**Driverless pallet stacker**

**Who needs it and why**
- A rental firm hires out driverless stackers to warehouses by the season. Units are knocked, leaned on and moved between sites.
- The truck picks up a pallet, carries it and sets it on the floor or on another load.

**Load and duty**
- 1,250 kg, centred 600 mm along the pallet
- Open Euro pallets to EN 13698-1, 1,200 x 800 x 144 mm, entered at the short side through two openings 227.5 mm wide and 100 mm high
- Sets a pallet on a load 1.6 m high
- Travels at 1.2 m/s and lifts at 80 mm/s, loaded
- 20 pallets an hour, 4 hours between charges

**Size and mass**
- At most 2.7 m long, 1.0 m wide and 3.0 m high
- At most 1,300 kg ready to work, for the firm's tail lifts

**Site**
- Flat indoor floors with dust and scraps of film
- Reflector strips on the walls, 2.4 to 2.8 m above the floor, for finding its way
- Charging plates on the floor: 24 V, 80 A, 15 mm high, contacts 56 mm apart
- 24 V on board, with motors rated at 4 kW together at most

**Safety and hard use**
- ISO 3691-4
- A 100 kg person may stand on any low outside part
- Covers take a 300 N push
- One technician changes the battery on site in 15 minutes

**Volume and cost**
- 150 a year
- Factory cost up to €32,000
- Tooling up to €50,000 in all

**Design reasoning**

**What the pallet asks for**

The payload weighs 12,260 N and sits 600 mm from the fork heel. I estimate the truck at 1,100 kg, so 2,350 kg must move and stop. Whatever enters the pallet has to fit an opening 100 mm high.

**Legs inside the pallet**

A counterbalanced truck needs no legs. At the length limit its body is 1.55 m long. With the front axle 150 mm from the heel, under the body, the load tips with 1,250 x 0.75 = 938 kg·m. A 1,300 kg truck, its mass centred in the body, answers with 1,300 x 0.625 = 813 kg·m, so it falls over.

Legs outside the pallet need 800 + 2 x (20 + 100) = 1,040 mm, which is too wide. The legs therefore run under the forks, into the same openings. Each stands on a rocking bogie with two 85 mm rollers, 565 mm behind the heel, and runs on as a toe with a sensor in its tip. The rear rollers stand at 619 mm, just beyond the load's centre.

The payload puts 12,260 x 1,300 / 1,265 / 2 = 6.3 kN on each bogie. I allow 8.5 kN with the truck's own share. At the mast foot, 663 mm away, a 100 x 50 mm flat bar then carries 135 MPa.

**Forks that come down over the legs**

A solid fork cannot share the opening with a leg. Each fork is a channel folded from 8 mm plate, 172 mm wide and 70 mm deep, with its top at 90 mm when lowered. The load rollers stand in a window in its web.

Half the payload at 605 mm from the heel plate gives 3.7 kNm. The bare channel would see 188 MPa at the weld. A 10 mm doubler inside each flank brings that to 96 MPa. A 60 x 50 mm bar and four ribs pass the moment into the carriage's cheeks.

**One mast stage, half the stroke**

A two-stage mast would save height, but the navigation laser must look at strips above 2.4 m anyway. One stage is simpler, and its cap plates end at 2,562 mm.

A cylinder lifting directly would need 1,800 mm of stroke and stand over 3.7 m tall when extended. One ram with 900 mm of stroke lifts two pulleys instead, and two leaf chains double the travel.

- Payload and carriage pull 13.4 kN. On the 55 mm bore that is 2 x 13,400 / 0.95 / 2,376 = 11.9 MPa, or 119 bar, under a 140 bar relief valve.
- The pump's 7 l/min moves the forks at 98 mm/s.
- Each chain carries 6.7 kN of its 48.9 kN.
- The mast rollers are 295 mm apart and each takes 12,260 x 725 / 295 / 2 = 15 kN from the payload, against 57 kN static.
- The 50 mm ram, taken as a free-topped column above the barrel clamp, buckles at about 104 kN. Relief pressure gives 33 kN.

A check valve holds the load, and a burst valve in the cylinder's foot guards the hose.

**One wheel that drives and steers**

Rolling resistance at 2% is 460 N. The 1.5 kW motor gives 5.5 N m; through 22:1 that is 115 N m at the wheel after losses, or 1.0 kN at the 230 mm tyre. The peak of 320 N m gives 2.8 kN. At 2,590 rpm the truck runs at 1.4 m/s.

The brake's 16 N m becomes 352 N m at the wheel, or 3.1 kN. That stops the loaded truck in about 0.75 m if the tyre grips.

Turning the wheel on the spot takes about 0.6 x 6,500 N x 25 mm = 98 N m, with the wheel load estimated. The steering motor gives 110 N m, and 260 at peak, through a 40:1 gearhead and an 18-to-90-tooth pair. A crossed roller bearing carries the gearbox. Two sprung castors steady the body and leave most of the weight on the drive wheel.

The traction motor stands on a fixed bracket and drives through a splined shaft, so its cables do not turn with the wheel.

**Battery against mass**

Moving all the time takes about 0.7 kW, 20 full lifts an hour 0.25 kW and the controls 0.1 kW. Four-fifths of a 24 V, 300 Ah battery lasts about 5.5 hours. Twice the battery adds 280 kg and brings the truck to 1,380 kg, over the limit. So it tops up at the floor plates through two sprung shoes under the bay.

**Made for 150 a year**

An injection mould for the front cover alone could take the whole tooling budget. Top cover, front cover and shield are vacuum-formed ABS, 3 and 4 mm thick, which asks for draft and round edges. Bushes at the frame screws pass clamping force and pushes to steel lugs.

The cost target also settles the frame: S355 plate cut by laser, folded where needed, and sawn bar, all welded in jigs. The bores for the bogie pins and the pulley shaft, and the legs' threads for the mast, are finished after welding. The uprights are bought rolled mast profile. Of the made pieces only the drive bracket is cast to shape, in grey iron in sand, because it joins the steering bearing, both motors and the encoder on machined faces. Gears are turned and hobbed; pulleys and cylinder ends are turned.

Gearbox, motors, brake, bearings, wheels, chains, power pack, battery, scanners and controllers are bought.

**Leads and hose**

The carriage's lead runs over a sheave between the chain pulleys. A sprung plunger in the mast's middle tie pays out up to 30 mm as the chains lengthen. Leg sensor leads lie in open lugs along the legs, and fork leads run in conduits. The hose passes through the mast foot, under the battery bay and up to the pump.

**Assembly and service**

The coated chassis gets its battery rails, bogies and castors first, then the drive unit, built on the bench. Next come mast and cylinder. The carriage is shimmed to the measured mast, lowered in from above and capped. Pulleys, chains, electrics, battery and covers follow.

The battery rolls out sideways on ten cam followers once its plug and one keeper with two screws are off. With the shield off, the front cover tips forward 5 degrees and lifts out with the pole in place. Bogie bushes and leg tips can be replaced.

**Check against the brief**

- Payload 1,250 kg at 600 mm: met by static calculation in forks, legs, chains and cylinder: 96 and 135 MPa where S355 yields at 335 or more, a chain factor of 7.3 against the usual 5, and 119 bar of 140. Fatigue at the welds has still to be worked out. Rollers press the mast profile with an estimated 840 MPa of the 900 it bears, a thin margin still to be tested and worked out for an off-centre load; if it fails, the rollers must stand further apart.
- Euro pallet: met; fork top at 90 mm. Only 14 mm remains between fork and outer block, so the tips narrow by 24 mm a side.
- Load 1.6 m high: met; the pallet's underside reaches 1,790 mm.
- Travel and lift speed: met, 1.4 m/s body first with the forks low, and 98 mm/s. Forks first it is missed, at 0.3 m/s, until the added scanners are fitted.
- Duty: 5.5 hours estimated against 4, to be tested. 20 pallets an hour isn't shown: a full lift takes 18 of each pallet's 180 s, but driving time must be worked out from the firm's routes.
- Size: met; 2,384 mm long, 874 mm wide over the bumper caps, 2,653 mm high.
- Mass: met on estimates; the pieces add up to about 1,100 kg. To be weighed.
- Dust and film: sealed bearings and a rod wiper; to be tested.
- Reflectors: met; the laser looks out at 2,622 mm.
- Charging plate: met in size, for a plate 15 mm high; the shoes lie 56 mm apart, hang at 12 mm and can rise 12. Their heating at 80 A is to be tested. The truck must dock forks first, because body first its drive wheel would roll over the plate.
- 24 V and 4 kW: met; 1.5 + 2.2 + 0.2 = 3.9 kW.
- ISO 3691-4: missed until safety scanners watch the flanks and the fork end; braking grip and stability are to be tested.
- 100 kg person: met by calculation on legs and bumper; 149 MPa in the leg's tongue and 128 MPa in a bumper tab, of the 355 at which S355 yields. The front cover's low nose misses it: 70 mm out from the cover's wall, a strip 300 mm wide sees 981 x 70 / (300 x 3² / 6) = 153 MPa, and ABS yields at about 40. Before release the nose must become a steel lid of its own, carried by the skirt and taken off before the cover, and be tested under 100 kg. Above the scanner's slot the skirt's front is a free band only 90 mm high, so the lid's seats and their support have still to be worked out.
- 300 N push: 12 MPa in the cover's lock lug; the skins are to be tested.
- Battery change in 15 minutes: to be tested, with a roller trolley still to be chosen.
- Factory cost and tooling: not costed; both need quotes before release. Folded plate, formed covers and bought mast profile serve them.

These weak spots stay open. No safety scanner watches the flanks or the fork end, so the truck is held to 0.3 m/s forks first, steered past 30 degrees or raised. That can still crush someone, so before release more safety scanners must cover these sides inside the 1.0 m width, at added cost, and a pallet going forks first must ride high enough for them to see out under it. The bumper caps leave 63 mm a side for scanners 102 mm wide, so their places, guards and fields have still to be worked out. The legs are only 400 mm apart, which limits sideways stability with a high load. The tipping angle with 1,250 kg at full height must be worked out and proved on a tilting platform before release; if it falls short, castors with less spring travel must catch the lean sooner, at some cost in drive grip on uneven floors. Changes of floor slope must stay under 4%, and less as the drive tyre wears. A tail lift's ramp is usually steeper, so the way onto it must be settled with the firm. The bumper is welded on, so a crushed one has to be cut off; the firm must be asked whether it needs a bolted one. The model still has the ABS nose on the front cover, and lacks both the steel lid and the added safety scanners.

design.py (build123d, millimetres) builds the pieces and their assembly, and ends with product, the parts list, where each made piece names the folder of its shop programs. Part 1 of 6:

FILE: design.py
"""Driverless pallet stacker, 1250 kg: +x is the covered drive end, the forks point to -x, x = 0 is the fork heel."""

import functools
import math

from build123d import *


SIDES = (-1, 1)
X, Y, Z = Vector(1, 0, 0), Vector(0, 1, 0), Vector(0, 0, 1)


def sin(degrees):
    return math.sin(math.radians(degrees))


def cos(degrees):
    return math.cos(math.radians(degrees))


def tan(degrees):
    return math.tan(math.radians(degrees))


def grid(centre, across, up):
    """The corners of a rectangle of holes."""
    return [(centre[0] + a * across / 2, centre[1] + b * up / 2) for a in (SIDES if across else (0,)) for b in (SIDES if up else (0,))]


def circle(d, count, first=0):
    """Holes evenly spaced on a pitch circle."""
    return [(d / 2 * cos(first + 360 * k / count), d / 2 * sin(first + 360 * k / count)) for k in range(count)]


# ISO metric threads: coarse pitch, and medium clearance hole to ISO 273
PITCH = {3: 0.5, 4: 0.7, 5: 0.8, 6: 1, 8: 1.25, 10: 1.5, 12: 1.75, 16: 2}
CLEAR = {3: 3.4, 4: 4.5, 5: 5.5, 6: 6.6, 8: 9, 10: 11, 12: 13.5, 16: 17.5}
CAP_HEAD = {3: (5.5, 2.5), 4: (7, 3), 5: (8.5, 4), 6: (10, 5), 8: (13, 6), 10: (16, 8), 12: (18, 10), 16: (24, 14)}  # ISO 4762: head, key
BUTTON_HEAD = {4: (7.6, 2.2, 2.5), 5: (9.5, 2.75, 3), 6: (10.5, 3.3, 4), 8: (14, 4.4, 5)}  # ISO 7380: head, height, key
NUT = {5: (8, 4.7), 6: (10, 5.2), 8: (13, 6.8), 12: (18, 10.8), 18: (24, 4)}  # ISO 4032, and a sensor's M18 x 1: across flats, height
THIN_NUT_H = 6  # ISO 4035 M12
DRILL_POINT = 118
PANEL_HOLE = 22.5  # IEC 60947-5-1 push-button hole

# Chassis
HALF = 400
PANEL_T, SIDE_T = 3, 8
SIDE_Y = HALF - PANEL_T - SIDE_T
SILL_Z = 45
POST_X, POST_TOP = 197, 1044
POST_SLOTS_X = (236, 280)
POST_SLOTS_Z = [(158, 195), (480, 510), (630, 850)]
BACK_X, BACK_T, BACK_TOP = 285, 6, 1195
BAY_X, BAY_Z = (BACK_X + BACK_T, 511), (100, 975)
WALL_T, WALL_TOP = 10, 1140
WALL_X = BAY_X[1] + WALL_T
FLOOR_T = 10
RAIL_W, RAIL_H, RAIL_HALF, RAIL_X = 20, 25, 370, (311, 491)
RAIL_SCREWS_Y, BED_ROLLERS_Y, BED_ROLLER_Z = (-290, 290), range(-350, 351, 175), 15  # the battery's roller bed
FOLLOWER, FOLLOWER_STUD, FOLLOWER_FLANGE = (26, 12), (10, 11, 23), 0.6  # cam follower KR26: roller, then the stud, its plain and its whole length
WALL_RIB_T, WALL_RIB_Z, WALL_RIB_DEPTH = 12, (70, 810), (25, 50)  # they take the drive's moment to the legs and up the bulkhead
ACCESS_D = 30  # ways for a straight driver
BACK_RIB, BACK_RIB_Z = (60, 15), 1057  # it takes the mast's pull to the side plates
GLAND_D, GLAND_L = 12, 22  # cable gland M12 x 1.5
BACK_GLANDS, WALL_GLANDS = [(60, 1010), (200, 1150)], grid((0, 52), 260, 0)  # y and z
WALL_PORTS = [(-105, 942, 60), (90, 50, 30), (-90, 50, 30)]  # y, z and diameter of the ways for battery leads, hose and charging leads
LUG_T, LUG_OUT, LUG_SLOT = 3, 6, 6  # open lugs into which a lead is tied
LEG_LUGS_X, LEG_LEAD_Z, MAST_LUGS_Z, MAST_LEAD_Y = (-680, -360, -100, 160, 400), 62, range(1300, 2321, 340), 230
KEEPER_X, KEEPER_Z, KEEPER_T = (242, 330), (199, 477), 6
KEEPER_SCREWS = grid((262, 338), 0, 200)
KEEPER_PAD_X, KEEPER_PAD = 315, (25, 200, 2.5)  # rubber pads hold the battery still on its rollers
RIM_LEAN, RIM_Z = 12.5, 1203  # the plane on which the top cover stands
RIM = Plane((BACK_X, 0, RIM_Z), x_dir=(cos(RIM_LEAN), 0, -sin(RIM_LEAN)), z_dir=(sin(RIM_LEAN), 0, cos(RIM_LEAN)))
SEAM_X, SEAM_Z, SEAM_LEAN = 812, 284, 2  # the plane on which the front cover ends
SEAM = Plane((SEAM_X, 0, SEAM_Z), x_dir=Y, z_dir=(cos(SEAM_LEAN), 0, sin(SEAM_LEAN)))
COVER_GAP = 2

# Skirt and bumper; the skirt's edges are measured round it from the middle of the nose
SKIRT_T, SKIRT_CORNER = 6, 290
SKIRT_KNEE = Vector(SEAM_X, HALF - SKIRT_CORNER)
SKIRT_FRONT = SKIRT_KNEE.length + SKIRT_CORNER
SKIRT_TURN = math.degrees(math.atan2(SKIRT_KNEE.Y, SKIRT_KNEE.X))
SKIRT_BOW = SKIRT_FRONT * math.radians(SKIRT_TURN)
SKIRT_END = SKIRT_BOW + SKIRT_CORNER * math.radians(90 - SKIRT_TURN)
SKIRT_TOP = [(0, 215), (90, 215), (112, 236), (292, 268), (352, 239), (SKIRT_END, SEAM_Z)]
SCAN_Z, SCAN_SLOT_H, SCAN_SLOT_END = 100, 50, 337
SCAN_TOOTH = (40, 16, 18)  # half width at the root, at the tip, depth
NOSE_FLOOR_X, NOSE_FLOOR_T = 880, 6
BUMPER_D, BUMPER_WALL, BUMPER_OUT, BUMPER_Z, BUMPER_X = 30, 2.5, 20, 33, 195
END_CAP = (34, 14, 10)  # outside, length on the tube, and beyond it
TAB_W, TAB_L, TAB_T = 30, 26, 6
SIDE_TABS, NOSE_TABS = (230, 500, 770), (115, 380)
SKIRT_SCREW_BACK, SKIRT_SCREWS_Z = 62, (60, 218)

# Side panels
PANEL_EDGE = [(BAY_X[0], 1022), (340, 1046), (545, 1030), (552, 740), (BAY_X[1], 650), (BAY_X[1], 56)]
PANEL_SCREWS = [(305, 1175), (305, 1040), (623, 994), (776, 267), (528, 132)]
PANEL_PEEP = (767, 165, 8)
WING = [(322, 1189), (509, 1178), (666, 1158), (763, 1136), (783, 873), (794, 613), (797, 294), (714, 315), (659, 341),
        (610, 590), (585, 769), (562, 999), (651, 968), (647, 1001), (359, 1099)]
WING_VENTS = [[(591, 962), (641, 946), (646, 936), (612, 946), (616, 880), (663, 846), (666, 835), (601, 873)],
              [(606, 840), (669, 808), (672, 797), (626, 814), (632, 751), (702, 696), (702, 685), (616, 744)]]
WING_STUDS = [(400, 1135), (715, 1050), (690, 590), (740, 380)]
STUD_WINDOW = 20

# Covers: vacuum-formed skins
COVER_T, FRONT_T, BAND_T, ROUTER_R = 4, 3, 3, 3.5
FORM_HOLLOW, FORM_LIP, NOSE_RIDGE, NOSE_COVE = 6, 10, 15, 4  # a formed sheet keeps no sharp edge
HULL_BACK = 760
HULL_ROWS = [(180, 957, 880, 36, 25), (500, 964, 900, 31, 28), (780, 962, 1000, 21, 40), (1000, 947, 1250, 14, 52),
             (1130, 926, 1450, 12, 56), (1270, 891, 1550, 10, 52)]  # height, front, its radius, lean of the cheek, corner radius
NOSE_ROOF = [((965, 0, 314), (0.68, 0)), ((905, 325, 290), (0.62, 0.54)), ((805, 400, 286), (0.42, 0.6))]  # a point and the fall in x and y
NOSE_INSET = SKIRT_T + 3
FRONT_TOP = [(782, HALF + 10, 1082), (782, HALF, 1080), (848, 385, 1069), (890, 345, 1063), (900, 318, 1062)]
FRONT_TIP, FRONT_LIFT = 5, 60  # the front cover tips forward on its heel, and then lifts out of the skirt
HATCH_CUT = (944, 222, 753)  # lower corner of the opening behind the shield
LOCK_X, LOCK_Y, LOCK_Z, LOCK_R, LOCK_DRAFT = 833, 381, 918, 12, 50  # a recess flat enough to leave the tool
LOCK_LUG_T = 20
SHIELD_PROUD, SHIELD_TOP, SHIELD_BACK, SHIELD_ROUND, SHIELD_RISE = 9, (890, 1224), 850, 24, 4
SHIELD_EDGE = [(226, 732), (334, 1075), (356, 1250), (118, 1250), (51, 1086)]
BAND_EDGE = [(208, 758), (306, 1064), (243, 1042), (164, 794)]
BAND_FLANGE, BAND_GLUE = 6, 0.2
BAND_VENT = (320, 26, 779)  # width, height, middle
SAG_LEAN, SAG_SHARE = 5, 0.85  # the lower edges of shield, band and inlet fall at this angle toward an arc that takes this share of their width
GRILLE, GRILLE_T, GRILLE_HOLE, GRILLE_PITCH, GRILLE_ROWS = (340, 48, 775), 1, 5, 8, 3  # width, height, middle
GRILLE_R, GRILLE_GLUE = 990, 0.2
SHIELD_SCREW = (182, 740)
BROW_SCREW, BROW_SPACER, BROW_SEAT = (858, 170), 11.4, 15.6  # they hold the shield's top to the top cover
LAMP_ENDS = [(204, 823), (258, 1000)]
LAMP_PAD, PAD_FLANK, LAMP_SLOT = (208, 28), 22, (184, 10)
LENS_L, LENS_W, LENS_T = 204, 22, 3
LED_BOARD, LED_COUNT, LED_PITCH, BOARD_T = (196, 17), 12, 15, 1.6
LED_LEAD_X = 9 - LED_BOARD[0] / 2
TOP_Z, TOP_X, TOP_LEAN, TOP_ROUND = 1256, 340, 5, 26
TOP_BASE = (BACK_X, HALF, 932, 110, 34)  # back, side, front, front corners, back corners
TOP_CROWN = (304, HALF - 13, 900, 100, 32)
TOP_BOW, TOP_BROW = 1450, 25  # radius of the front, and its lean from the rim's normal
HUMP_X, HUMP_Z, HUMP_LEAN, HUMP_BACK_LEAN, HUMP_ROUND = 540, 1290, 8.5, 35, 14
HUMP_BASE, HUMP_CROWN = (455, 896, 98, 40), (525, 886, 78, 28)  # back, front, half width, corners
TOP_SCREWS = [(62, 18), (432, 62)]  # along the rim and above it
TOP_SCREW_Y, SCALLOP_R, SCALLOP_DRAFT = 378, 15, 12
COVER_POST = (25, 100, 20)
TOP_BUSH, LOCK_BUSH, BUSH_FLANGE = (8, 13), (10.5, 17), 1  # sleeve and flange of the bushes that take the screws' load off the covers
DISPLAY_Z, DISPLAY_SIZE, DISPLAY_PEG = 1148, (56, 72, 8), (5, 24)
ANTENNA_X, ANTENNA_L, ANTENNA_STUD = 756, 90, 12
KEY_SWITCH_AT, KEY_SWITCH_DEPTH = (740, 220), 45

# Legs and load rollers
LEG_Y, LEG_W, LEG_Z, LEG_END = 200, 100, (20, 70), -457
CHEEK_T, CHEEK_X, CHEEK_Z = 12, (-745, -420), (20, 70)
BOGIE_X, BOGIE_PITCH, ROCKER_T, ROCKER_H = -565, 108, 12, 44
BOGIE_POCKET = LEG_END - BOGIE_X
TAIL_R, TAIL_H = 90, 14  # the rockers' tails, which end the bogie's travel
STOP_T, STOP_L, STOP_BACK, STOP_WAY = 8, 25, 10, 75
ROLLER_D, ROLLER_W = 85, 70
BOGIE_ROCK = math.degrees(math.asin((LEG_Z[1] - STOP_T - ROLLER_D / 2 - TAIL_H / 2) / TAIL_R))
AXLE_D, AXLE_SHOULDER, ROLLER_SHIM_T = 20, 25, 1
B6204 = (20, 47, 14)
PIVOT_D, PIVOT_HEAD = AXLE_D - 0.04, (30, 3)  # ground to f7 for its bushes
PIVOT_SHIMS, PIVOT_SHIM_T = 2, 2  # the shims under the clip take up the scatter of the welded leg
PIVOT_BUSH, PIVOT_FLANGE = (23, 11.5), (30, 1.5)  # flanged composite bush to ISO 3547: seat and length, flange and wall
PIVOT_LOCK, PIVOT_LOCK_R, PIVOT_NOTCH = (4, 16), 14, 4.2  # a spring pin in a notch of its head keeps the pivot pin still in the cheeks
LEG_BLOCK_L, LEG_BLOCK_Z = 70, 25
SPAR_T, SPAR_END = 12, (-1000, 52)  # two spars, lapped inside the cheeks, carry each toe; x and underside of their thin end
TOE_T, TOE_BEND, TOE_X, TOE_Z, TOE_STEP = 4, 6, -1095, (30, 80), -898
TOE_KNEE, TOE_TAPER, TOE_NOSE_L, TOE_NOSE_DROP = -1010, 7.5, 160, 12
TONGUE_T, TONGUE_X = 6, (-1240, -998)
TIP_X, TIP_SIZE, TIP_SCREW_Y = -1203, (50, 80, 45), 26
EYE_D, EYE_L = 18, 64

# Mast
MAST_X, MAST_Y, MAST_TOP = 161, 242, 2552
FLANGE_W, FLANGE_T, WEB_W, WEB_T, ROOT_R = 65, 14, 80, 10, 4
MAST_FRONT = MAST_X + WEB_W / 2 + FLANGE_T
FOOT_T, FOOT_X, FOOT_HALF = 15, 98, 285
FOOT_TOP = LEG_Z[1] + FOOT_T
FOOT_SCREW_X, FOOT_SCREW_PITCH, HOSE_WAY = 252, 40, (245, 105, 40)
FOOT_NOTCH = (130, 30)  # end and half width of the way for the carriage's lead
GUSSET, GUSSET_T, GUSSET_Y = (64, 110, 12), 10, 244  # with the foot's screws they pass the legs' moment into the uprights
BOTTOM_TIE = (50, 40, 130)  # width, height, half length; it bears the cylinder
TIE_Z, TIE_T, TIE_SCREWS = 1080, 40, (-240, -120, 120, 240)
TOP_TIE, TOP_TIE_HOLES = (25, 75, 250), (-52, 52)  # thickness, height, half length
CAP_T, CAP_SCREW_PITCH = 10, 40
CAP_SCREW_Y = (WEB_T + FLANGE_W) / 4
WIRE_BOX, WIRE_Y = (62, 56, 62), 108  # draw-wire encoder
WIRE_SCREW_PITCH = 76

# Lift cylinder, pulley head and chains
LIFT, FORK_TOP = 1800, 1890
STROKE = LIFT / 2
RAM_X, RAM_D = 180, 50
BARREL_D, BARREL_WALL = 65, 5
BARREL_BORE = BARREL_D - 2 * BARREL_WALL
LEAD_IN, BARREL_MOUTH = (1.5, 4), (0.5, 2)  # depth and length of the ground cones on the ram's end, to ISO 5597, and in the barrel's mouth
BASE_Z, SPIGOT_L, PORT_Z = (240, 290), 10, 264
PORT_D, PORT_PITCH = 16.662, 1.337  # G3/8
PORT_FACE, PORT_SPOT, PORT_SEAL, VALVE_L = 29, 26, (23.8, 19.6, 2), 32  # spot face for the bonded seal under the burst valve
SLEEVE_D, SLEEVE_Z, GLAND_TOP = 80, (1290, 1340), 1354
SLEEVE_SOCKET, FUNNEL_L = 6, 8  # a funnel in the sleeve leads the piston's seal past the barrel's end
BARREL_TOP = SLEEVE_Z[0] + SLEEVE_SOCKET
GLAND_THREAD, GLAND_PITCH, GLAND_THREAD_L, GLAND_PILOT = 68, 2, 18, 62
GLAND_FOOT = BARREL_TOP + FUNNEL_L
CUP_W, CUP_H, CUP_PLAY = 5, 7, 0.3  # U-cup seals
ROD_SEAL_Z, PISTON_SEAL_Z = 1334, 22  # their heels, from the floor and from the piston's underside
WIPER_GROOVE, WIPER_LAND, WIPER_H = (58, 4), (55, 1.5), 7  # snap-in wiper to ISO 6195, whose lip stands free of the open land
WIPER_Z = GLAND_TOP - WIPER_LAND[1] - WIPER_GROOVE[1]
ORING_CORD, ORING_Z, ORING_GROOVE = 2.5, 1311, (58, 3.4)
PISTON_L = GLAND_FOOT - STROKE - BASE_Z[1] - SPIGOT_L
PISTON_STUD, PISTON_PLAY = (16, 26), 0.6
GUIDE_TAPE, GUIDE_TAPES_Z = (9.7, 2.5), (32, 60)  # to ISO 10766, from the piston's underside
HEAD_Z, HEAD_BLOCK, HEAD_SEAT, HEAD_SINK = 2262, (70, 88, 20), 4, 26.9
PULLEY_Z, PULLEY_W, PULLEY_FLANGE, PULLEY_TRACK = 2337, 30, 100, 22
SHAFT_SHIMS, SHAFT_SHIM_T = 3, 1  # under the clip; they take up the scatter of the welded head
HEAD_PLATE_R, HEAD_PLATE_T, HEAD_SLOTS = 67, 8, (47, 9, 34)
GUARD_W, GUARD_R, GUARD_ANGLE = 10, 73, 52
B6306 = (30, 72, 19)
PULLEY_BORE = B6306[1] - 0.02  # N7 seat, for the outer ring turns under the load
SHEAVE_D, SHEAVE_W, SHEAVE_R = 100, 20, 48  # rim, width, and radius to the middle of the carriage's lead
SHROUD_T, SHROUD_GAP, SHROUD_W, SHROUD_ARC = 10, 2.5, 10, (-5, 150)  # it closes the sheave's groove to less than half the lead
SHROUD_BRIDGE, SHROUD_PLAY = 8, 0.3  # by which it sits on the chain guard
TENSIONER_X, TENSIONER_TRAVEL = RAM_X + SHEAVE_R, (-10, 30)  # it pays the lead out as the chains settle by 3 and wear by 22
PLUNGER_D, PLUNGER_STEP, PLUNGER_BORE, PLUNGER_CORE_L, PLUNGER_HEAD, PLUNGER_WAY = 12, 14, 8, 60, (22, 20), 12.2
SPRING_WIRE, SPRING_D, SPRING_COILS, SPRING_FREE, SPRING_L = 1.4, 18, 14, 110, 75  # it pulls the lead with 18 N, and with 34 N at the stop
PLUNGER_GRIP = SPRING_L + TIE_T - TENSIONER_TRAVEL[0]
CHAIN_PITCH, CHAIN_PLATE, CHAIN_LEAF, CHAIN_PIN = 19.05, 18.1, 3.2, 8  # leaf chain LH1223 to ISO 4347
CHAIN_Y, CHAIN_LINKS = 26, (61, 9, 17)  # links in front, round the pulley, behind
CHAIN_R = CHAIN_PITCH / 2 / sin(90 / CHAIN_LINKS[1])
ANCHOR_D, ANCHOR_HEAD, ANCHOR_SHANK, ANCHOR_SLOT = 24, (9, 22), 95, (10, 11)
SOCKET_D, SOCKET_H = 80, 20
YOKE_T, YOKE_HALF, YOKE_SCREW_Y, YOKE_SPLIT, YOKE_EAR, YOKE_R = 15, 56, 46, (-1, 2), 19, 40  # the barrel is clamped to the middle tie, and nothing is welded along its bore
YOKE_Z, SEAT_INNER = TIE_Z + (TIE_T - YOKE_T) / 2, 18

# Carriage and forks
FORK_L, FORK_W, FORK_H, FORK_T, FORK_BEND = 1150, 172, 70, 8, 12
FORK_TAPER, FORK_WINDOW = (220, 46), (200, 80)
FORK_NOSE_L, FORK_NOSE_TAPER = 75, 18  # the tip narrows by 24 a side
DOUBLER_T, DOUBLER_L, DOUBLER_TAIL = 10, 405, (150, 12)  # inside each flank, they halve the stress at the heel
FORK_EYE, FORK_EYE_X, FORK_EYE_PITCH = (20, 31, 11), -1130, 25.4
FORK_EYE_SCREWS = grid((FORK_EYE_X + FORK_EYE[0] / 2 - 3, 0), 0, FORK_EYE_PITCH)
CONDUIT_D, CONDUIT_WALL, CONDUIT_X, CONDUIT_ANGLE = 10, 2, (-1050, -45), 60  # its lead runs in the fork's inner bend
FORK_LEAD, RIB_WAY = (45, 138, 1870), 10  # where that lead turns inward behind the heel
HEEL_X, HEEL_T, HEEL_TOP, HEEL_HALF, STILE_HALF = 5, 20, 2320, 290, 210
FORK_KNEE = FORK_NOSE_L - FORK_L - HEEL_X
HEEL_WINDOW, HEEL_NOTCH = (145, 1995, 2245), (136, 14)
HEEL_BAR, HEEL_RIB_T = (60, 50), 10  # they take the forks' moment to the cheeks
CHEEK_Y, CARRIAGE_T, CARRIAGE_FRONT, CARRIAGE_SLOPE = 185, 20, 195, (75, 2235)
GUIDE_Z, GUIDE = (1930, 2225), (49, 79.5, 23)  # combined mast roller: race, outside, width
STUB_SPIGOT, STUB_L, STUB_COLLAR, STUB_SHOULDER = 30, 19, (58, 2, 2), 48
STUB_KEY, STUB_CAP_T = (8, 3.3), 10  # a key to DIN 6885 keeps the side roller upright, and a screw and cap draw the stub tight
STUB_SHIMS, STUB_SHIM_T, STUB_SHIM_PLAY = 3, 1, 0.5  # from none to six a stub set the carriage's side play to between 0.5 and 1.5 in the welded mast
STUB_Y = CHEEK_Y + CARRIAGE_T + STUB_SHIMS * STUB_SHIM_T
SIDE_ROLLER, SIDE_PIN, SIDE_PLAY = (26, 16), 10, 0.3  # it runs on the upright's web
SIDE_ROLLER_OUT = MAST_Y - WEB_T / 2 - SIDE_PLAY - SIDE_ROLLER[0] / 2 - STUB_Y
SHELF_Z, SHELF_T, SHELF_X, SHELF_HALF = 1935, 20, 141, 60
PALLET_SENSOR_AT, SHELF_CABLE_X = (-55, 1848), 112
JUNCTION, JUNCTION_Z, JUNCTION_SCREWS = (64, 34, 25), 1864, grid((0, -8), 50, 0)
REST_T, REST_BEND, REST_DEPTH, REST_Z, REST_HALF, REST_CROWN = 3, 6, 30, (1842, 2330), (338, 319), 2366
REST_SCREWS, REST_HOLES, REST_CORNER = grid((0, 2140), 334, 280), grid((0, 2075), 520, 290), 30
PEG = (185, 2100, 125)  # where the draw wire hooks on
PALLET, BOARD, PALLET_BLOCK, PALLET_CORNER, PALLET_SEAM = (1200, 800, 144), 22, (145, 100), 17, 2  # EN 13698-1
CARTON, CARTON_X = (472, 780, 231), (-326, -818)

# Drive unit, about the steering axis
DRIVE_X = 700
WHEEL_D, WHEEL_W, WHEEL_RIM, WHEEL_WEB, WHEEL_PILOT = 230, 70, 190, (-5, 10), 45
WHEEL_SCREWS = circle(75, 6, 30)
AXLE_Z = WHEEL_D / 2
LAY_Y, HELICAL, BEVEL = 78, 5.5, 4  # layshaft and the two stages' ratios
GEARBOX_TOP = 290
MODULE, RING_TEETH, PINION_TEETH, RING_T, RING_BORE, BACKLASH = 3, 90, 18, 24, 160, 0.15
PINION_W, PINION_HUB, STEER_SHAFT, ENCODER_SHAFT = 26, (44, 14), 19, 10
PINION_Z, ENCODER_RECESS = GEARBOX_TOP - 1, (20, 12)  # a circlip in this recess keeps the encoder's pinion on its shaft
PINION_R, PINION_ANGLE = MODULE * (RING_TEETH + PINION_TEETH) / 2, 32
STEER_AT, ENCODER_AT = ((PINION_R * cos(PINION_ANGLE), s * PINION_R * sin(PINION_ANGLE)) for s in SIDES)
SLEW, SLEW_PITCH, SLEW_ROLLER, SLEW_SINK = (90, 210, 25), 147.5, 10, (14, 8.6)  # bolted crossed roller bearing
SLEW_INNER, SLEW_OUTER = circle(112, 12, 15), circle(187, 12, 15)
RING_SEAT = 4  # the recess that centres the ring gear on the bearing
SLEW_Z = GEARBOX_TOP + RING_T - RING_SEAT
FLAG_R, FLAG, FLAG_SINK, FLAG_GAP = 119, (20, 36, 15), (11, 6.5), 2  # it stands at the back of the ring gear
FLAG_SCREWS, FLAG_TOP = grid((0, 0), 0, 18), GEARBOX_TOP + RING_T + FLAG[2]
LIMIT_TRIP, LIMIT_STOP = 95, 102  # the steering angles at which the flag's edge reaches a switch's axis, and a stop pin
DOWEL_D, DOWEL_L, DOWEL_TIGHT, STOP_PIN_OUT = 12, 40, 0.04, 21  # grooved pins to ISO 8741
PAD_T, PAD_HALF, PAD_Z = 20, 148, (335, 470)
DECK_Z, DECK_T, DECK_PAD, DECK_HALF, DECK_LOBE, DECK_CORNER = SLEW_Z + SLEW[2] + 4, 24, 4, 138, 52, 10
DECK_TOP = DECK_Z + DECK_T + DECK_PAD
DECK_BACK, DECK_FLANGE, DECK_RIB, DECK_RIB_Y, DECK_HEIGHT, DECK_DRAFT = WALL_X + PAD_T - DRIVE_X, 22, 18, 120, 460, 1.5
DECK_BOSS, DECK_BORE, DECK_SINK = 134, 60, 12
DECK_SCREWS, DECK_DOWELS = [(y, z) for y in (-85, 0, 85) for z in (385, 438)], grid((0, 411), 86, 0)
TRAY_T, TRAY_X, TRAY_HALF, TRAY_TOP, TRAY_WAY = 2, (-130, 196), 145, 345, 220  # guard under the steering gears
PILLAR_L, PILLAR_SEAT, PILLARS = 55, (14, 2), [(172, 0), *grid((-110, 0), 0, 248)]
PILLAR_Z = DECK_Z + PILLAR_SEAT[1] - PILLAR_L
MOTOR_D, MOTOR_L, MOTOR_FLANGE, MOTOR_SCREWS = 160, 200, (166, 14), grid((0, 0), 136, 136)
MOTOR_TOP, MOTOR_REGISTER = DECK_TOP + MOTOR_L, (80, 5)
KEY_W, KEYWAY, KEY_PROUD = 6, 2.8, 2.5  # DIN 6885
ENCODER_KEY_W, ENCODER_KEYWAY, ENCODER_KEY_PROUD = 3, 1.4, 1.2  # DIN 6885
BRAKE_D, BRAKE_L, BRAKE_BORE, BRAKE_SCREWS = 128, 57.4, 35, circle(112, 3, 90)
BRAKE_FLANGE = 9  # the steel face on which its disc rubs
GEARHEAD_SPIGOT, GEARHEAD_FLANGE, GEARHEAD_SCREWS = 50, (80, 10), grid((0, 0), 64, 64)
ENCODER_SPIGOT, ENCODER_SCREWS = 36, grid((0, 0), 52, 52)
CASTOR_AT, CASTOR_WHEEL, CASTOR_TRAIL, CASTOR_H = (640, 292), (100, 50), 35, 150
CASTOR_PLATE, CASTOR_SCREWS = (135, 108, 12), grid((0, 0), 105, 80)
CASTOR_SHIMS, CASTOR_SHIM_T = 4, 2  # one comes out for each 2 that the drive tyre wears
CASTOR_SEAT = CASTOR_H + CASTOR_SHIMS * CASTOR_SHIM_T
CASTOR_MOUNT, CASTOR_MOUNT_T = (725, 225), 12

# Pole and navigation laser
POLE_X, POLE_Z, POLE_WALL = 633, (860, 2424), 6
POLE_DEEP, POLE_WIDE, POLE_SHOULDER, POLE_FACE, POLE_ROUND = 42, 36, 12, 23, (10, 30, 8)
CLAMP_Z, CLAMP_T, CLAMP_HALF, CLAMP_SCREW_Y, CLAMP_SPLIT, CLAMP_EAR = (870, 1015), 20, 66, 53, (-6, -3), 25
CLAMP_PLAY, CLAMP_MOUTH = 1, 4  # the pole seats on its back and its front, with play at each flank and a rounded way in
COLLAR_T, COLLAR_WALL, COLLAR_PLAY, COLLAR_SCREW_Y = 20, 10, 0.3, 14
PLATFORM_D, PLATFORM_T, PLATFORM_GAP = 250, 6, 52
PLATFORM_PORT = 30  # for the laser's leads
LEVEL_SCREWS, LASER_SCREWS = circle(224, 3), circle(90, 3, 60)
LASER_Z = POLE_Z[1] + 2 * PLATFORM_T + PLATFORM_GAP
LASER_BASE, LASER_HEAD = (128, 98, 98), (99, 114, 64)  # lower and upper diameter, height
LASER_LOOK = -82
LASER_SOCKET, LASER_POWER, LASER_DATA_TURN = (14, 12), (-44, 14), -80  # M12 sockets; angle and height of the one for power, and where the data lead rounds the platform
POLE_LAMP_X, POLE_LAMP_Z, POLE_LAMP, POLE_LAMP_T = -10, 2274, (30, 2123, 2402), 5
POLE_LAMP_SCREWS = (2156, 2390)
LASER_PORT_Z, LEAD_WAY = 2304, 10
CONSOLE_Z, CONSOLE_W, CONSOLE_T = (1358, 1645), 42, 3
BUTTONS_Z, BUTTON_WAY = (1606, 1552, 1502), 32
CONSOLE_SCREWS = (1634, 1368)
PENDANT_Z, PENDANT, PENDANT_LEAD_X = 1430, (38, 104, 16), 695
BEEPER_Z, POLE_PLUG_Z = 1574, 2385

# Battery, hydraulics and electrics; on the bulkhead, places are y and z
BATTERY, BATTERY_FLOOR = (212, 790, 764), 8  # DIN 43535 tray for 12 tall cells
BATTERY_RAMP, BATTERY_EAR = (40, 6), (130, 50, 100, 28)  # its ends are bevelled to ride onto the rollers; the far one has a pull eye
BATTERY_AT = Vector(sum(BAY_X) / 2, 0, LEG_Z[1] + FLOOR_T + BED_ROLLER_Z + FOLLOWER[0] / 2)
PLUG_AT, PLUG_SCREWS = (-207, 942), grid((20, 0), 0, 64)
SOCKET, PLUG_L, PLUG_NOSE, PLUG_PITCH = (110, 84, 42), 70, (40, 70, 30), 36  # battery connector to DIN 43589
COLLECTOR_X, COLLECTOR, COLLECTOR_SCREWS = 390, (160, 110, 36), grid((0, 0), 142, 90)  # it meets a charging plate on the floor
SHOE, SHOE_Y, SHOE_Z = (110, 30, 25), 28, 12  # length, width and ramp
SHOE_HEAD = (4, 6)  # overhang and height of the head by which a shoe hangs in the collector
PACK_AT, PACK_SCREWS, TANK_L = (272, 540), grid((0, 0), 160, 36), 320
PACK_POSTS, PACK_POST_H, STRAP_T = grid((0, 160), 28, 0) + grid((0, 211), 28, 0), 182, 3  # the start contactor's two, then the motor's
HORN_AT = (-325, 300)
MOUNT_T = 10
POWER_PLATE, CONTROL_PLATE = ((-274, 690), (212, 690)), ((262, 965), (236, 290))  # middle and size
PLATE_EDGE = 12
UNITS = {"inverter": ((-274, 450), (190, 140, 62), 6, 4), "steering drive": ((-274, 600), (170, 100, 42), 5, 4),  # middle, size, screw, screws
         "contactor": ((-327, 735), (86, 70, 76), 5, 2), "fuse block": ((-228, 735), (104, 110, 34), 5, 2), "main fuse": ((-88, 790), (104, 110, 34), 5, 2),
         "converter": ((-274, 850), (170, 80, 40), 4, 4), "computer": ((262, 1025), (190, 120, 62), 5, 4),
         "safety controller": ((215, 895), (116, 96, 72), 4, 2), "modem": ((326, 895), (84, 96, 30), 4, 2), "charge contactor": ((-225, 280), (86, 70, 56), 5, 2),
         "precharge": ((-327, 675), (86, 36, 34), 4, 2)}
UNIT_FLANGE, UNIT_EAR = 4, 16
UNIT_SEATS = {name: 0 if name in ("main fuse", "charge contactor") else MOUNT_T for name in UNITS}  # these two sit on the bulkhead itself
FUSE_BOARD_AT, FUSE_BOARD, STANDOFF_L = (-274, 965), (140, 90), 10
FUSE_BOARD_PLUGS = [(46, -33), *[(x, 33) for x in range(-45, 46, 18)], (-42, -33)]  # supply, six outputs, relay coils
FUSE_BOARD_SCREWS = [place for span in (FUSE_BOARD[0] - 12, 0) for place in grid((0, 0), span, FUSE_BOARD[1] - 12)]
SCANNER_X, SCANNER, SCANNER_Z = 946, (104, 102), 126  # back face, depth and width, underside of the housing
SCANNER_SCREWS, STAND_SCREWS = grid((0, 178), 76, 60), grid((905, 0), 0, 70)
STAND_T, STAND_BEND, STAND_W, STAND_TOP, STAND_FOOT = 4, 6, 110, 222, 888


# Features that many pieces share

def block(xs, ys, zs, mode=Mode.ADD):
    """A box between two values on each axis."""
    with Locations((min(xs), min(ys), min(zs))):
        Box(*(abs(b - a) for a, b in (xs, ys, zs)), align=Align.MIN, mode=mode)


def both(half):
    return (-half, half)


def rod(d, at, along, length, mode=Mode.ADD):
    add(Solid.make_cylinder(d / 2, length, Plane(at, z_dir=along)), mode=mode)


def holes(d, places, along, depth):
    """Straight holes from their mouths."""
    add([Solid.make_cylinder(d / 2, depth, Plane(at, z_dir=along)) for at in places], mode=Mode.SUBTRACT)


def through(d, places, thickness, z=0):
    """Holes through a plate that lies on z."""
    holes(d, [(a, b, z) for a, b in places], Z, thickness)


def blind(d, places, along, depth, thread=False):
    """Drilled blind holes; under a thread the core hole goes three pitches deeper."""
    core, end = (round(d - PITCH[d], 1), depth + 3 * PITCH[d]) if thread else (d, depth)
    steps = [(d / 2, depth), (core / 2, depth)] if thread else []
    tool = Solid.revolve(Plane.XZ * outline([(0, 0), (d / 2, 0), *steps, (core / 2, end), (0, end + core / 2 / tan(DRILL_POINT / 2))]), 360, Axis.Z)
    add([Plane(at, z_dir=along) * tool for at in places], mode=Mode.SUBTRACT)


def outline(corners):
    """A face through corners (x, y) or (x, y, radius)."""
    face = Face(Wire.make_polygon([c[:2] for c in corners]))
    for c in corners:
        if len(c) > 2 and c[2]:
            face = face.fillet_2d(c[2], [face.vertices().sort_by_distance((*c[:2], 0))[0]])
    return face if face.normal_at().Z > 0 else -face


def mirrored(half):
    """The corners of a whole outline from those of its right half; corners on the middle line stand once."""
    return [*half, *[(-c[0], *c[1:]) for c in half[::-1] if c[0]]]


def rounded(corners, radii):
    return [(*c, r) for c, r in zip(corners, radii)]


def turned(profile, mode=Mode.ADD, at=Plane.XY):
    """A body of revolution about z from (diameter, z) corners."""
    add(at * Solid.revolve(Plane.XZ * outline([(c[0] / 2, *c[1:]) for c in profile]), 360, Axis.Z), mode=mode)


def sleeve(outside, inside, low, high, edge=0):
    """The profile of a ring, with its outer edges broken."""
    rim = [(outside - 2 * edge, low), (outside, low + edge), (outside, high - edge), (outside - 2 * edge, high)] if edge else [(outside, low), (outside, high)]
    return [(inside, low), *rim, (inside, high)]


def hexagon(flats, low, high, mode=Mode.ADD):
    extrude(Pos(0, 0, low) * outline(circle(flats / cos(30), 6)), high - low, mode=mode)


def teeth(count, width, z=0):
    """An involute spur gear of 20 degrees, with a tooth on +x."""
    pitch = MODULE * count / 2
    base, tip, root = pitch * cos(20), pitch + MODULE, pitch - 1.25 * MODULE
    involute = lambda r: math.degrees(math.sqrt(max(r / base, 1) ** 2 - 1) - math.acos(min(base / r, 1)))
    half = lambda r: 90 / count - math.degrees(BACKLASH / 2 / pitch) + involute(pitch) - involute(r)
    at = lambda r, a: Vector(r * cos(a), r * sin(a), z)
    low, edges = max(base, root), []
    radii = [low + (tip - low) * f for f in (0, 0.15, 0.4, 0.7, 1)]
    for a in (360 * k / count for k in range(count)):
        edges += [Edge.make_spline([at(r, a + s * half(r)) for r in radii]) for s in SIDES]
        edges += [Edge.make_line(at(root, a + s * half(low)), at(low, a + s * half(low))) for s in SIDES if low > root]
        edges += [Edge.make_three_point_arc(at(tip, a - half(tip)), at(tip, a), at(tip, a + half(tip))),
                  Edge.make_three_point_arc(at(root, a + half(low)), at(root, a + 180 / count), at(root, a + 360 / count - half(low)))]
    extrude(Face(Wire(edges)), width, dir=Z)


def channel(width, height, thickness, bend):
    """The section of a folded channel that opens downward, with its top at 0."""
    out, inner = width / 2, width / 2 - thickness
    return outline(mirrored([(out, 0, bend + thickness), (out, -height), (inner, -height), (inner, -thickness, bend)]))


def nose_plan(knee, end, half, bend, taper):
    """Half of a channel's web ahead of its flanks, where it narrows between two slanted plates; half is the channel's inside."""
    return [(knee, half - bend), (knee - bend / tan(taper), half - bend), (end, half - (knee - end) * tan(taper))]


def both_sides(half):
    """The corners of a whole outline from those on its +y side."""
    return [*half, *[(c[0], -c[1], *c[2:]) for c in half[::-1]]]


def sagging(half, z):
    """The middle corner of a lower edge that is at z at both ends."""
    return (0, z - half * tan(SAG_LEAN), round(SAG_SHARE * half / tan(SAG_LEAN), -2))


def facing(at, way, x_dir=None):
    """A place whose z points the given way."""
    return Location(Plane(at, x_dir=x_dir, z_dir=way))


def rim_z(x):
    return RIM_Z - (x - BACK_X) * tan(RIM_LEAN)


def seam_x(z):
    return SEAM_X - (z - SEAM_Z) * tan(SEAM_LEAN)


def side_corner():
    """Where the side plates end under the top cover and behind the front cover."""
    x = seam_x(rim_z(seam_x(RIM_Z))) - COVER_GAP
    return (x, rim_z(x) - COVER_GAP)


def round_skirt(s, out=0):
    """The point and the outward normal at s round the skirt from the middle of the nose."""
    bowed = abs(s) <= SKIRT_BOW
    angle = math.degrees(abs(s) / SKIRT_FRONT) if bowed else SKIRT_TURN + math.degrees((abs(s) - SKIRT_BOW) / SKIRT_CORNER)
    normal = Vector(cos(angle), sin(angle))
    point = normal * (SKIRT_FRONT + out) if bowed else SKIRT_KNEE + normal * (SKIRT_CORNER + out)
    return [Vector(v.X, math.copysign(v.Y, s)) for v in (point, normal)]


def skirt_screws():
    return [(point + Z * z, normal) for s in SIDES for point, normal in [round_skirt(s * (SKIRT_END - SKIRT_SCREW_BACK))] for z in SKIRT_SCREWS_Z]


def skirt_arcs(out):
    """The skirt's three arcs in plan, from right to left."""
    stops = (-SKIRT_END, -SKIRT_BOW, SKIRT_BOW, SKIRT_END)
    return [Edge.make_three_point_arc(*(round_skirt(s, out)[0] for s in (a, (a + b) / 2, b))) for a, b in zip(stops, stops[1:])]


def skirt_plan(out):
    return Face(Wire([*skirt_arcs(out), Edge.make_line((SEAM_X, HALF + out), (SEAM_X, -HALF - out))]))


def bow(back, side, lean, corner, front, radius, inset=0, heel=0):
    """A cover's plan: two cheeks through the point side, leaning inward, round corners and a bowed front."""
    centre, normal, along = Vector(front - radius, 0), Vector(sin(lean), cos(lean)), Vector(cos(lean), -sin(lean))
    foot = Vector(*side) - normal * corner - centre
    knee = centre + foot + along * (math.sqrt(foot.dot(along) ** 2 - foot.length ** 2 + (radius - corner) ** 2) - foot.dot(along))
    out = (knee - centre).normalized()
    a, b, c = (knee + way * (corner - inset) for way in (normal, (normal + out).normalized(), out))
    rear = a - along * ((a.X - back) / along.X)
    flip = lambda p: Vector(p.X, -p.Y)
    plan = Face(Wire([Edge.make_line(rear, a), Edge.make_three_point_arc(a, b, c), Edge.make_three_point_arc(c, (front - inset, 0), flip(c)),
                      Edge.make_three_point_arc(flip(c), flip(b), flip(a)), Edge.make_line(flip(a), flip(rear)), Edge.make_line(flip(rear), rear)]))
    return (plan.fillet_2d(heel, plan.vertices().group_by(Axis.X)[0]) if heel else plan).outer_wire()


def sloping(x, z, lean):
    """The plane through x and z that falls toward the front."""
    return Plane((x, 0, z), x_dir=(cos(lean), 0, -sin(lean)), z_dir=(sin(lean), 0, cos(lean)))


def along_slope(plane, x):
    return (x - plane.origin.X) / plane.x_dir.X


def scoop(at, radius, draft, depth, inset):
    """A drafted recess over the floor at, open toward that plane's x; inset gives the same for the inside of the skin."""
    floor = radius + inset * (1 / cos(draft) - tan(draft))
    ends = [at * Pos(radius * 2, 0, h - inset) * Wire.make_rect(2 * r + radius * 4, 2 * r) for h, r in ((0, floor), (depth, floor + depth * tan(draft)))]
    cone = at * Pos(0, 0, -inset) * Solid.make_cone(floor, floor + depth * tan(draft), depth)
    recess = cone + Solid.make_loft(ends, ruled=True).split(Plane(at.origin, z_dir=at.x_dir))
    rim = recess.faces().sort_by(Axis(at.origin, at.z_dir))[0].edges().sort_by(Axis(at.origin, at.x_dir))[:-1]
    return recess.fillet(FORM_HOLLOW + inset, rim)


def on_skin(body, start, way):
    """Where a ray first meets a body, as a plane that looks outward."""
    point, normal = min(body.find_intersection_points(Axis(start, way)), key=lambda hit: (hit[0] - Vector(start)).length)
    return Plane(point, x_dir=Z.cross(normal) if abs(normal.Z) < 0.9 else Y.cross(normal), z_dir=normal)


# The covers' bodies: inset 0 is the outside, the wall's thickness the inside

@functools.cache
def hull(inset):
    return Solid.make_loft([Pos(0, 0, z) * bow(HULL_BACK, (seam_x(z), HALF), lean, corner, front, radius, inset) for z, front, radius, lean, corner in HULL_ROWS])


@functools.cache
def front_body(inset):
    with BuildPart() as body:
        block((HULL_BACK, SKIRT_FRONT + 60), both(HALF + 45), (HULL_ROWS[0][0], HULL_ROWS[1][0]))
        for (x, y, z), (fall_x, fall_y) in NOSE_ROOF:
            for s in SIDES if y else (1,):
                split(bisect_by=Plane((x, s * y, z), z_dir=(fall_x, s * fall_y, 1)).offset(-inset), keep=Keep.BOTTOM)
        roofs = faces().filter_by(lambda face: min(face.normal_at().X, face.normal_at().Z) > 0.1)
        fillet([edge for edge in edges() if sum(edge in roof.edges() for roof in roofs) == 2], NOSE_RIDGE - inset)
        add(hull(inset))
        chamfer(edges(Select.NEW), NOSE_COVE + inset / 4)
        add([scoop(Plane((LOCK_X, s * LOCK_Y, LOCK_Z), x_dir=X, z_dir=Y * s), LOCK_R, LOCK_DRAFT, 25, inset) for s in SIDES], mode=Mode.SUBTRACT)
        fillet(edges(Select.NEW), FORM_LIP - inset)
    return body.part


@functools.cache
def shield_body(inset):
    top = sloping(*SHIELD_TOP, SHIELD_RISE).offset(-inset)
    with BuildPart() as body:
        add(hull(inset - SHIELD_PROUD))
        split(bisect_by=top, keep=Keep.BOTTOM)
        split(bisect_by=Plane.YZ.offset(SHIELD_BACK - 15))
        brow = faces().sort_by(Axis.Z)[-1].edges().sort_by(Axis.X)[1:]
        fillet(brow, SHIELD_ROUND - inset)
    return body.part


@functools.cache
def lamp_plane(side):
    """The flat that carries a front lamp's lens; x runs up the lamp."""
    skin = hull(COVER_T - SHIELD_PROUD + BAND_GLUE)
    low, high = (on_skin(skin, (SKIRT_FRONT, side * y, z), -X).origin for y, z in LAMP_ENDS)
    middle = on_skin(skin, (SKIRT_FRONT, (low.Y + high.Y) / 2, (low.Z + high.Z) / 2), -X)
    run = high - low
    return Plane(middle.origin, x_dir=run - middle.z_dir * run.dot(middle.z_dir), z_dir=middle.z_dir).offset(0.6)


@functools.cache
def band_body(inset):
    with BuildPart() as body:
        add(hull(COVER_T - SHIELD_PROUD + BAND_GLUE + inset))
        for s in SIDES:
            grow = lambda h: 2 * h / tan(PAD_FLANK) - 2 * inset * tan(PAD_FLANK / 2)
            pad = [lamp_plane(s).offset(-inset - h) * Wire.make_rect(LAMP_PAD[0] + grow(h), LAMP_PAD[1] + grow(h)) for h in (0, 10)]
            add(Solid.make_loft(pad, ruled=True))
    return body.part


def top_plan(plane, back, side, front, corner, heel, inset):
    back, front = along_slope(plane, back), along_slope(plane, front)
    return plane * bow(back + inset, (back, side), 0, corner, front - inset * (1 / cos(TOP_BROW) - 1), TOP_BOW, inset, heel - inset)


def scallop_plane(along, above, side):
    return Plane(RIM.from_local_coords((along, side * TOP_SCREW_Y, above)), x_dir=Y * side, z_dir=RIM.z_dir)


@functools.cache
def top_body(inset):
    roof, ridge = sloping(TOP_X, TOP_Z, TOP_LEAN), sloping(HUMP_X, HUMP_Z, HUMP_LEAN)
    with BuildPart() as hump:
        plans = []
        for plane, (back, front, half, corner) in ((roof.offset(-40), HUMP_BASE), (ridge, HUMP_CROWN)):
            corners = [(along_slope(plane, x) + way * inset / cos(lean), s * way * (half - inset), corner - inset) for x, way, lean in ((back, 1, HUMP_BACK_LEAN), (front, -1, 0)) for s in SIDES]
            plans.append(plane * outline(corners).outer_wire())
        add(Solid.make_loft(plans, ruled=True))
        if inset:
            split(bisect_by=ridge.offset(-inset), keep=Keep.BOTTOM)
        fillet(faces().sort_by(Axis.Z)[-1].edges(), HUMP_ROUND - inset)
    with BuildPart() as body:
        add(Solid.make_loft([top_plan(RIM, *TOP_BASE, inset), top_plan(roof, *TOP_CROWN, inset)], ruled=True))
        if inset:
            split(bisect_by=roof.offset(-inset), keep=Keep.BOTTOM)
        fillet(faces().sort_by(Axis.Z)[-1].edges(), TOP_ROUND - inset)
        add(hump.part)
        fillet(edges(Select.NEW), FORM_HOLLOW + inset)
        add([scoop(scallop_plane(*screw, s), SCALLOP_R, SCALLOP_DRAFT, 80, inset) for screw in TOP_SCREWS for s in SIDES], mode=Mode.SUBTRACT)
        fillet(edges(Select.NEW), FORM_LIP - inset)
    return body.part


@functools.cache
def shield_screw_plane(side, inset=0):
    return on_skin(hull(0), (SKIRT_FRONT, side * SHIELD_SCREW[0], SHIELD_SCREW[1]), -X).offset(-inset)


@functools.cache
def display_plane():
    return on_skin(top_body(0), (SKIRT_FRONT, 0, DISPLAY_Z), -X)


@functools.cache
def on_roof(x, y=0):
    return on_skin(top_body(0), (x, y, MAST_TOP), -Z)


def brow_screw_plane(side, out=0):
    return on_roof(BROW_SCREW[0], side * BROW_SCREW[1]).offset(out)


def pole_section(grow=0):
    """The pole's outline, or one that lies parallel to it."""
    back, shoulder, front = POLE_ROUND
    face = outline(both_sides([(-POLE_DEEP, POLE_WIDE, back), (POLE_SHOULDER, POLE_WIDE, shoulder), (POLE_DEEP, POLE_FACE, front)]))
    return Face(face.outer_wire().offset_2d(grow)) if grow else face


# Covers

def front_cover_outline():
    """Seen square to the seam."""
    nose = []
    for s in (0, 75, SKIRT_BOW, 190, 225, 260, 300, 350, 400, 450, 500):
        p = round_skirt(s, -NOSE_INSET)[0]
        nose.append((p.X, p.Y, min(z - fall_x * (p.X - x) - fall_y * (p.Y - y) for (x, y, z), (fall_x, fall_y) in NOSE_ROOF)))
    heel = [(SEAM_X, y, SEAM_Z + COVER_GAP) for y in (HALF - NOSE_INSET, HALF + 10)]
    edge = [tuple(SEAM.to_local_coords(Vector(p)))[:2] for p in (*nose, *heel, *FRONT_TOP, HATCH_CUT)]
    hollow = (4, len(nose), len(edge) - 4, len(edge) - 3, len(edge) - 1)  # the corners that the router leaves round
    return SEAM * outline(mirrored(rounded(edge, [11 * (k in hollow) for k in range(len(edge))])))


def make_front_cover():
    with BuildPart() as cover:
        add(front_body(0))
        add(front_body(FRONT_T), mode=Mode.SUBTRACT)
        extrude(front_cover_outline(), 400, mode=Mode.INTERSECT)
        for s in SIDES:
            holes(LOCK_BUSH[0] + 0.5, [(LOCK_X, s * (LOCK_Y + 1), LOCK_Z)], Y * -s, FRONT_T + 2)
            screw = shield_screw_plane(s, -1)
            holes(CLEAR[4], [screw.origin], -screw.z_dir, FRONT_T + 2)
    return cover.part

def band_outline():
    return outline(mirrored([sagging(*BAND_EDGE[0]), *rounded(BAND_EDGE, (6, ROUTER_R, ROUTER_R, BAND_FLANGE + ROUTER_R)), sagging(*BAND_EDGE[-1])]))


def shield_outlines():
    """Its edge and the window of the lamp band, seen from the front."""
    return [Plane.YZ.offset(SHIELD_BACK) * face for face in (outline(mirrored([sagging(*SHIELD_EDGE[0]), *rounded(SHIELD_EDGE, (22, 200, 0, 0, 12))])), band_outline())]


def make_shield():
    edge, window = shield_outlines()
    with BuildPart() as shield:
        add(shield_body(0))
        add(shield_body(COVER_T), mode=Mode.SUBTRACT)
        extrude(edge, 200, mode=Mode.INTERSECT)
        extrude(window, 200, mode=Mode.SUBTRACT)
        for s in SIDES:
            screw = shield_screw_plane(s, -SHIELD_PROUD - 1)
            holes(CLEAR[4], [screw.origin], -screw.z_dir, COVER_T + 2)
            holes(CLEAR[4], [brow_screw_plane(s, BROW_SPACER - 1).origin], brow_screw_plane(s).z_dir, COVER_T + 2)
    return shield.part


def lamp_band_outlines():
    """Its edge, the air inlet and the two lamp slots, seen from the front."""
    width, height, middle = BAND_VENT
    corners = lambda *size: [grid((0, 0), *size)[k] for k in (0, 1, 3, 2)]
    low, high = ((width / 2, middle + z) for z in both(height / 2))
    vent = outline(mirrored([sagging(*low), (*low, ROUTER_R), (*high, ROUTER_R), sagging(*high)]))
    slots = [outline([(p.Y, p.Z, ROUTER_R) for p in (lamp_plane(s).offset(-BAND_T / 2).from_local_coords(c) for c in corners(*LAMP_SLOT))]) for s in SIDES]
    return [Plane.YZ.offset(SHIELD_BACK) * face for face in (Face(band_outline().outer_wire().offset_2d(BAND_FLANGE)), vent, *slots)]


def make_lamp_band():
    edge, *windows = lamp_band_outlines()
    with BuildPart() as band:
        add(band_body(0))
        add(band_body(BAND_T), mode=Mode.SUBTRACT)
        extrude(edge, 200, dir=X, mode=Mode.INTERSECT)
        extrude(windows, 200, dir=X, mode=Mode.SUBTRACT)
    return band.part


@functools.cache
def grille_plane():
    """It touches the back of the lamp band at the middle of the air inlet."""
    return on_skin(hull(COVER_T - SHIELD_PROUD + BAND_GLUE + BAND_T), (SKIRT_FRONT, 0, GRILLE[2]), -X).offset(-GRILLE_GLUE)


def grille_holes():
    """Staggered rows along the inlet's curve, measured round the sheet and up from its middle."""
    width, _, middle = BAND_VENT
    _, corner, radius = sagging(width / 2, middle - GRILLE[2])
    centre, count = corner + radius / cos(SAG_LEAN), int(width / GRILLE_PITCH) - 1
    rows = [[(k - (count - row % 2 - 1) / 2) * GRILLE_PITCH for k in range(count - row % 2)] for row in range(GRILLE_ROWS)]
    return [(s, centre - math.sqrt(radius ** 2 - s ** 2) + (row - (GRILLE_ROWS - 1) / 2) * GRILLE_PITCH * sin(60)) for row, places in enumerate(rows) for s in places]


def make_grille():
    """Rolled about y; z = 0 is the middle of its outer face."""
    (width, height, _), axis, middle = GRILLE, Z * -GRILLE_R, GRILLE_R - GRILLE_T / 2
    outward = lambda s: Vector(math.sin(s / middle), 0, math.cos(s / middle))
    with BuildPart() as grille:
        section = Plane(axis, x_dir=outward(-width / 2), z_dir=Y.cross(outward(-width / 2)) * -1) * Pos(middle, 0) * Face.make_rect(GRILLE_T, height)
        revolve(section, Axis(axis, Y), math.degrees(width / middle))
        add([Solid.make_cylinder(GRILLE_HOLE / 2, GRILLE_T + 2, Plane(axis + outward(s) * (GRILLE_R + 1) + Y * y, z_dir=-outward(s))) for s, y in grille_holes()], mode=Mode.SUBTRACT)
    return grille.part


def top_cover_holes():
    display = display_plane()
    places = [(display, PANEL_HOLE), (display.shift_origin(display.from_local_coords((0, DISPLAY_PEG[1], 0))), DISPLAY_PEG[0] + 0.2), (on_roof(ANTENNA_X), ANTENNA_STUD + 0.5),
              (on_roof(PENDANT_LEAD_X), GLAND_D + 0.5), (on_roof(*KEY_SWITCH_AT), PANEL_HOLE),
              *[(brow_screw_plane(s), CLEAR[4]) for s in SIDES], *[(scallop_plane(*screw, s), TOP_BUSH[0] + 0.5) for screw in TOP_SCREWS for s in SIDES]]
    return [(Plane(RIM.location.inverse() * plane.location), d) for plane, d in places]


def pole_opening():
    return Pos(RIM.to_local_coords(on_roof(POLE_X).origin)) * pole_section(3)


def make_top_cover():
    """It stands on its rim, at z = 0."""
    with BuildPart() as cover:
        add(RIM.to_local_coords(top_body(0)))
        add(RIM.to_local_coords(top_body(COVER_T)), mode=Mode.SUBTRACT)
        extrude(pole_opening(), 25, dir=Z, both=True, mode=Mode.SUBTRACT)
        for plane, d in top_cover_holes():
            holes(d, [plane.offset(1).origin], -plane.z_dir, COVER_T + 2)
    return cover.part


def make_side_panel():
    with BuildPart() as panel:
        with BuildSketch():
            add(outline([*rounded(PANEL_EDGE, (0, 40, 110, 200, 200, 0)), (SEAM_X - 1, PANEL_EDGE[-1][1]), (SEAM_X - 1, SEAM_Z), side_corner(), (BAY_X[0], rim_z(BAY_X[0]) - COVER_GAP)]))
        extrude(amount=PANEL_T)
        through(CLEAR[6], PANEL_SCREWS, PANEL_T)
        through(CLEAR[5], WING_STUDS, PANEL_T)
        through(PANEL_PEEP[2], [PANEL_PEEP[:2]], PANEL_T)
    return panel.part


def make_wing():
    with BuildPart() as wing:
        with BuildSketch():
            add(outline(rounded(WING, (6, 900, 900, 28, 3000, 3000, 3, 300, 30, 1500, 1500, 3, 3, 3, 12))))
            add([outline(rounded(vent, [1.5] * len(vent))) for vent in WING_VENTS], mode=Mode.SUBTRACT)
        extrude(amount=PANEL_T)
        through(5, WING_STUDS, PANEL_T)  # for flush clinch studs
    return wing.part


def make_lens():
    with BuildPart() as lens:
        with BuildSketch():
            RectangleRounded(LENS_L, LENS_W, 6)
        extrude(amount=LENS_T)
    return lens.part


def make_lamp_board():
    with BuildPart() as board:
        with BuildSketch():
            Rectangle(*LED_BOARD)
        extrude(amount=BOARD_T)
    return board.part


# Chassis; upright plates are drawn flat, their x and y being the vehicle's x (or y) and z

def make_side_plate():
    with BuildPart() as plate:
        with BuildSketch():
            add(outline([(POST_X, SILL_Z), (SEAM_X, SILL_Z), (SEAM_X, SEAM_Z - COVER_GAP), (SEAM_X - COVER_GAP, SEAM_Z), side_corner(),
                         (BACK_X, RIM_Z - COVER_GAP), (BACK_X, POST_TOP), (POST_X, POST_TOP, 4)]))
            add(outline([(BAY_X[0], BAY_Z[0]), (BAY_X[1], BAY_Z[0]), (BAY_X[1], BAY_Z[1], 20), (BAY_X[0], BAY_Z[1], 4)]), mode=Mode.SUBTRACT)
            for low, high in POST_SLOTS_Z:
                with Locations((sum(POST_SLOTS_X) / 2, (low + high) / 2)):
                    RectangleRounded(POST_SLOTS_X[1] - POST_SLOTS_X[0], high - low, 4, mode=Mode.SUBTRACT)
        extrude(amount=SIDE_T)
        through(STUD_WINDOW, WING_STUDS, SIDE_T)
        through(6, PANEL_SCREWS, SIDE_T)
        through(8, KEEPER_SCREWS, SIDE_T)
    return plate.part


def tie_screws():
    return [(y, TIE_Z + TIE_T / 2) for y in TIE_SCREWS]
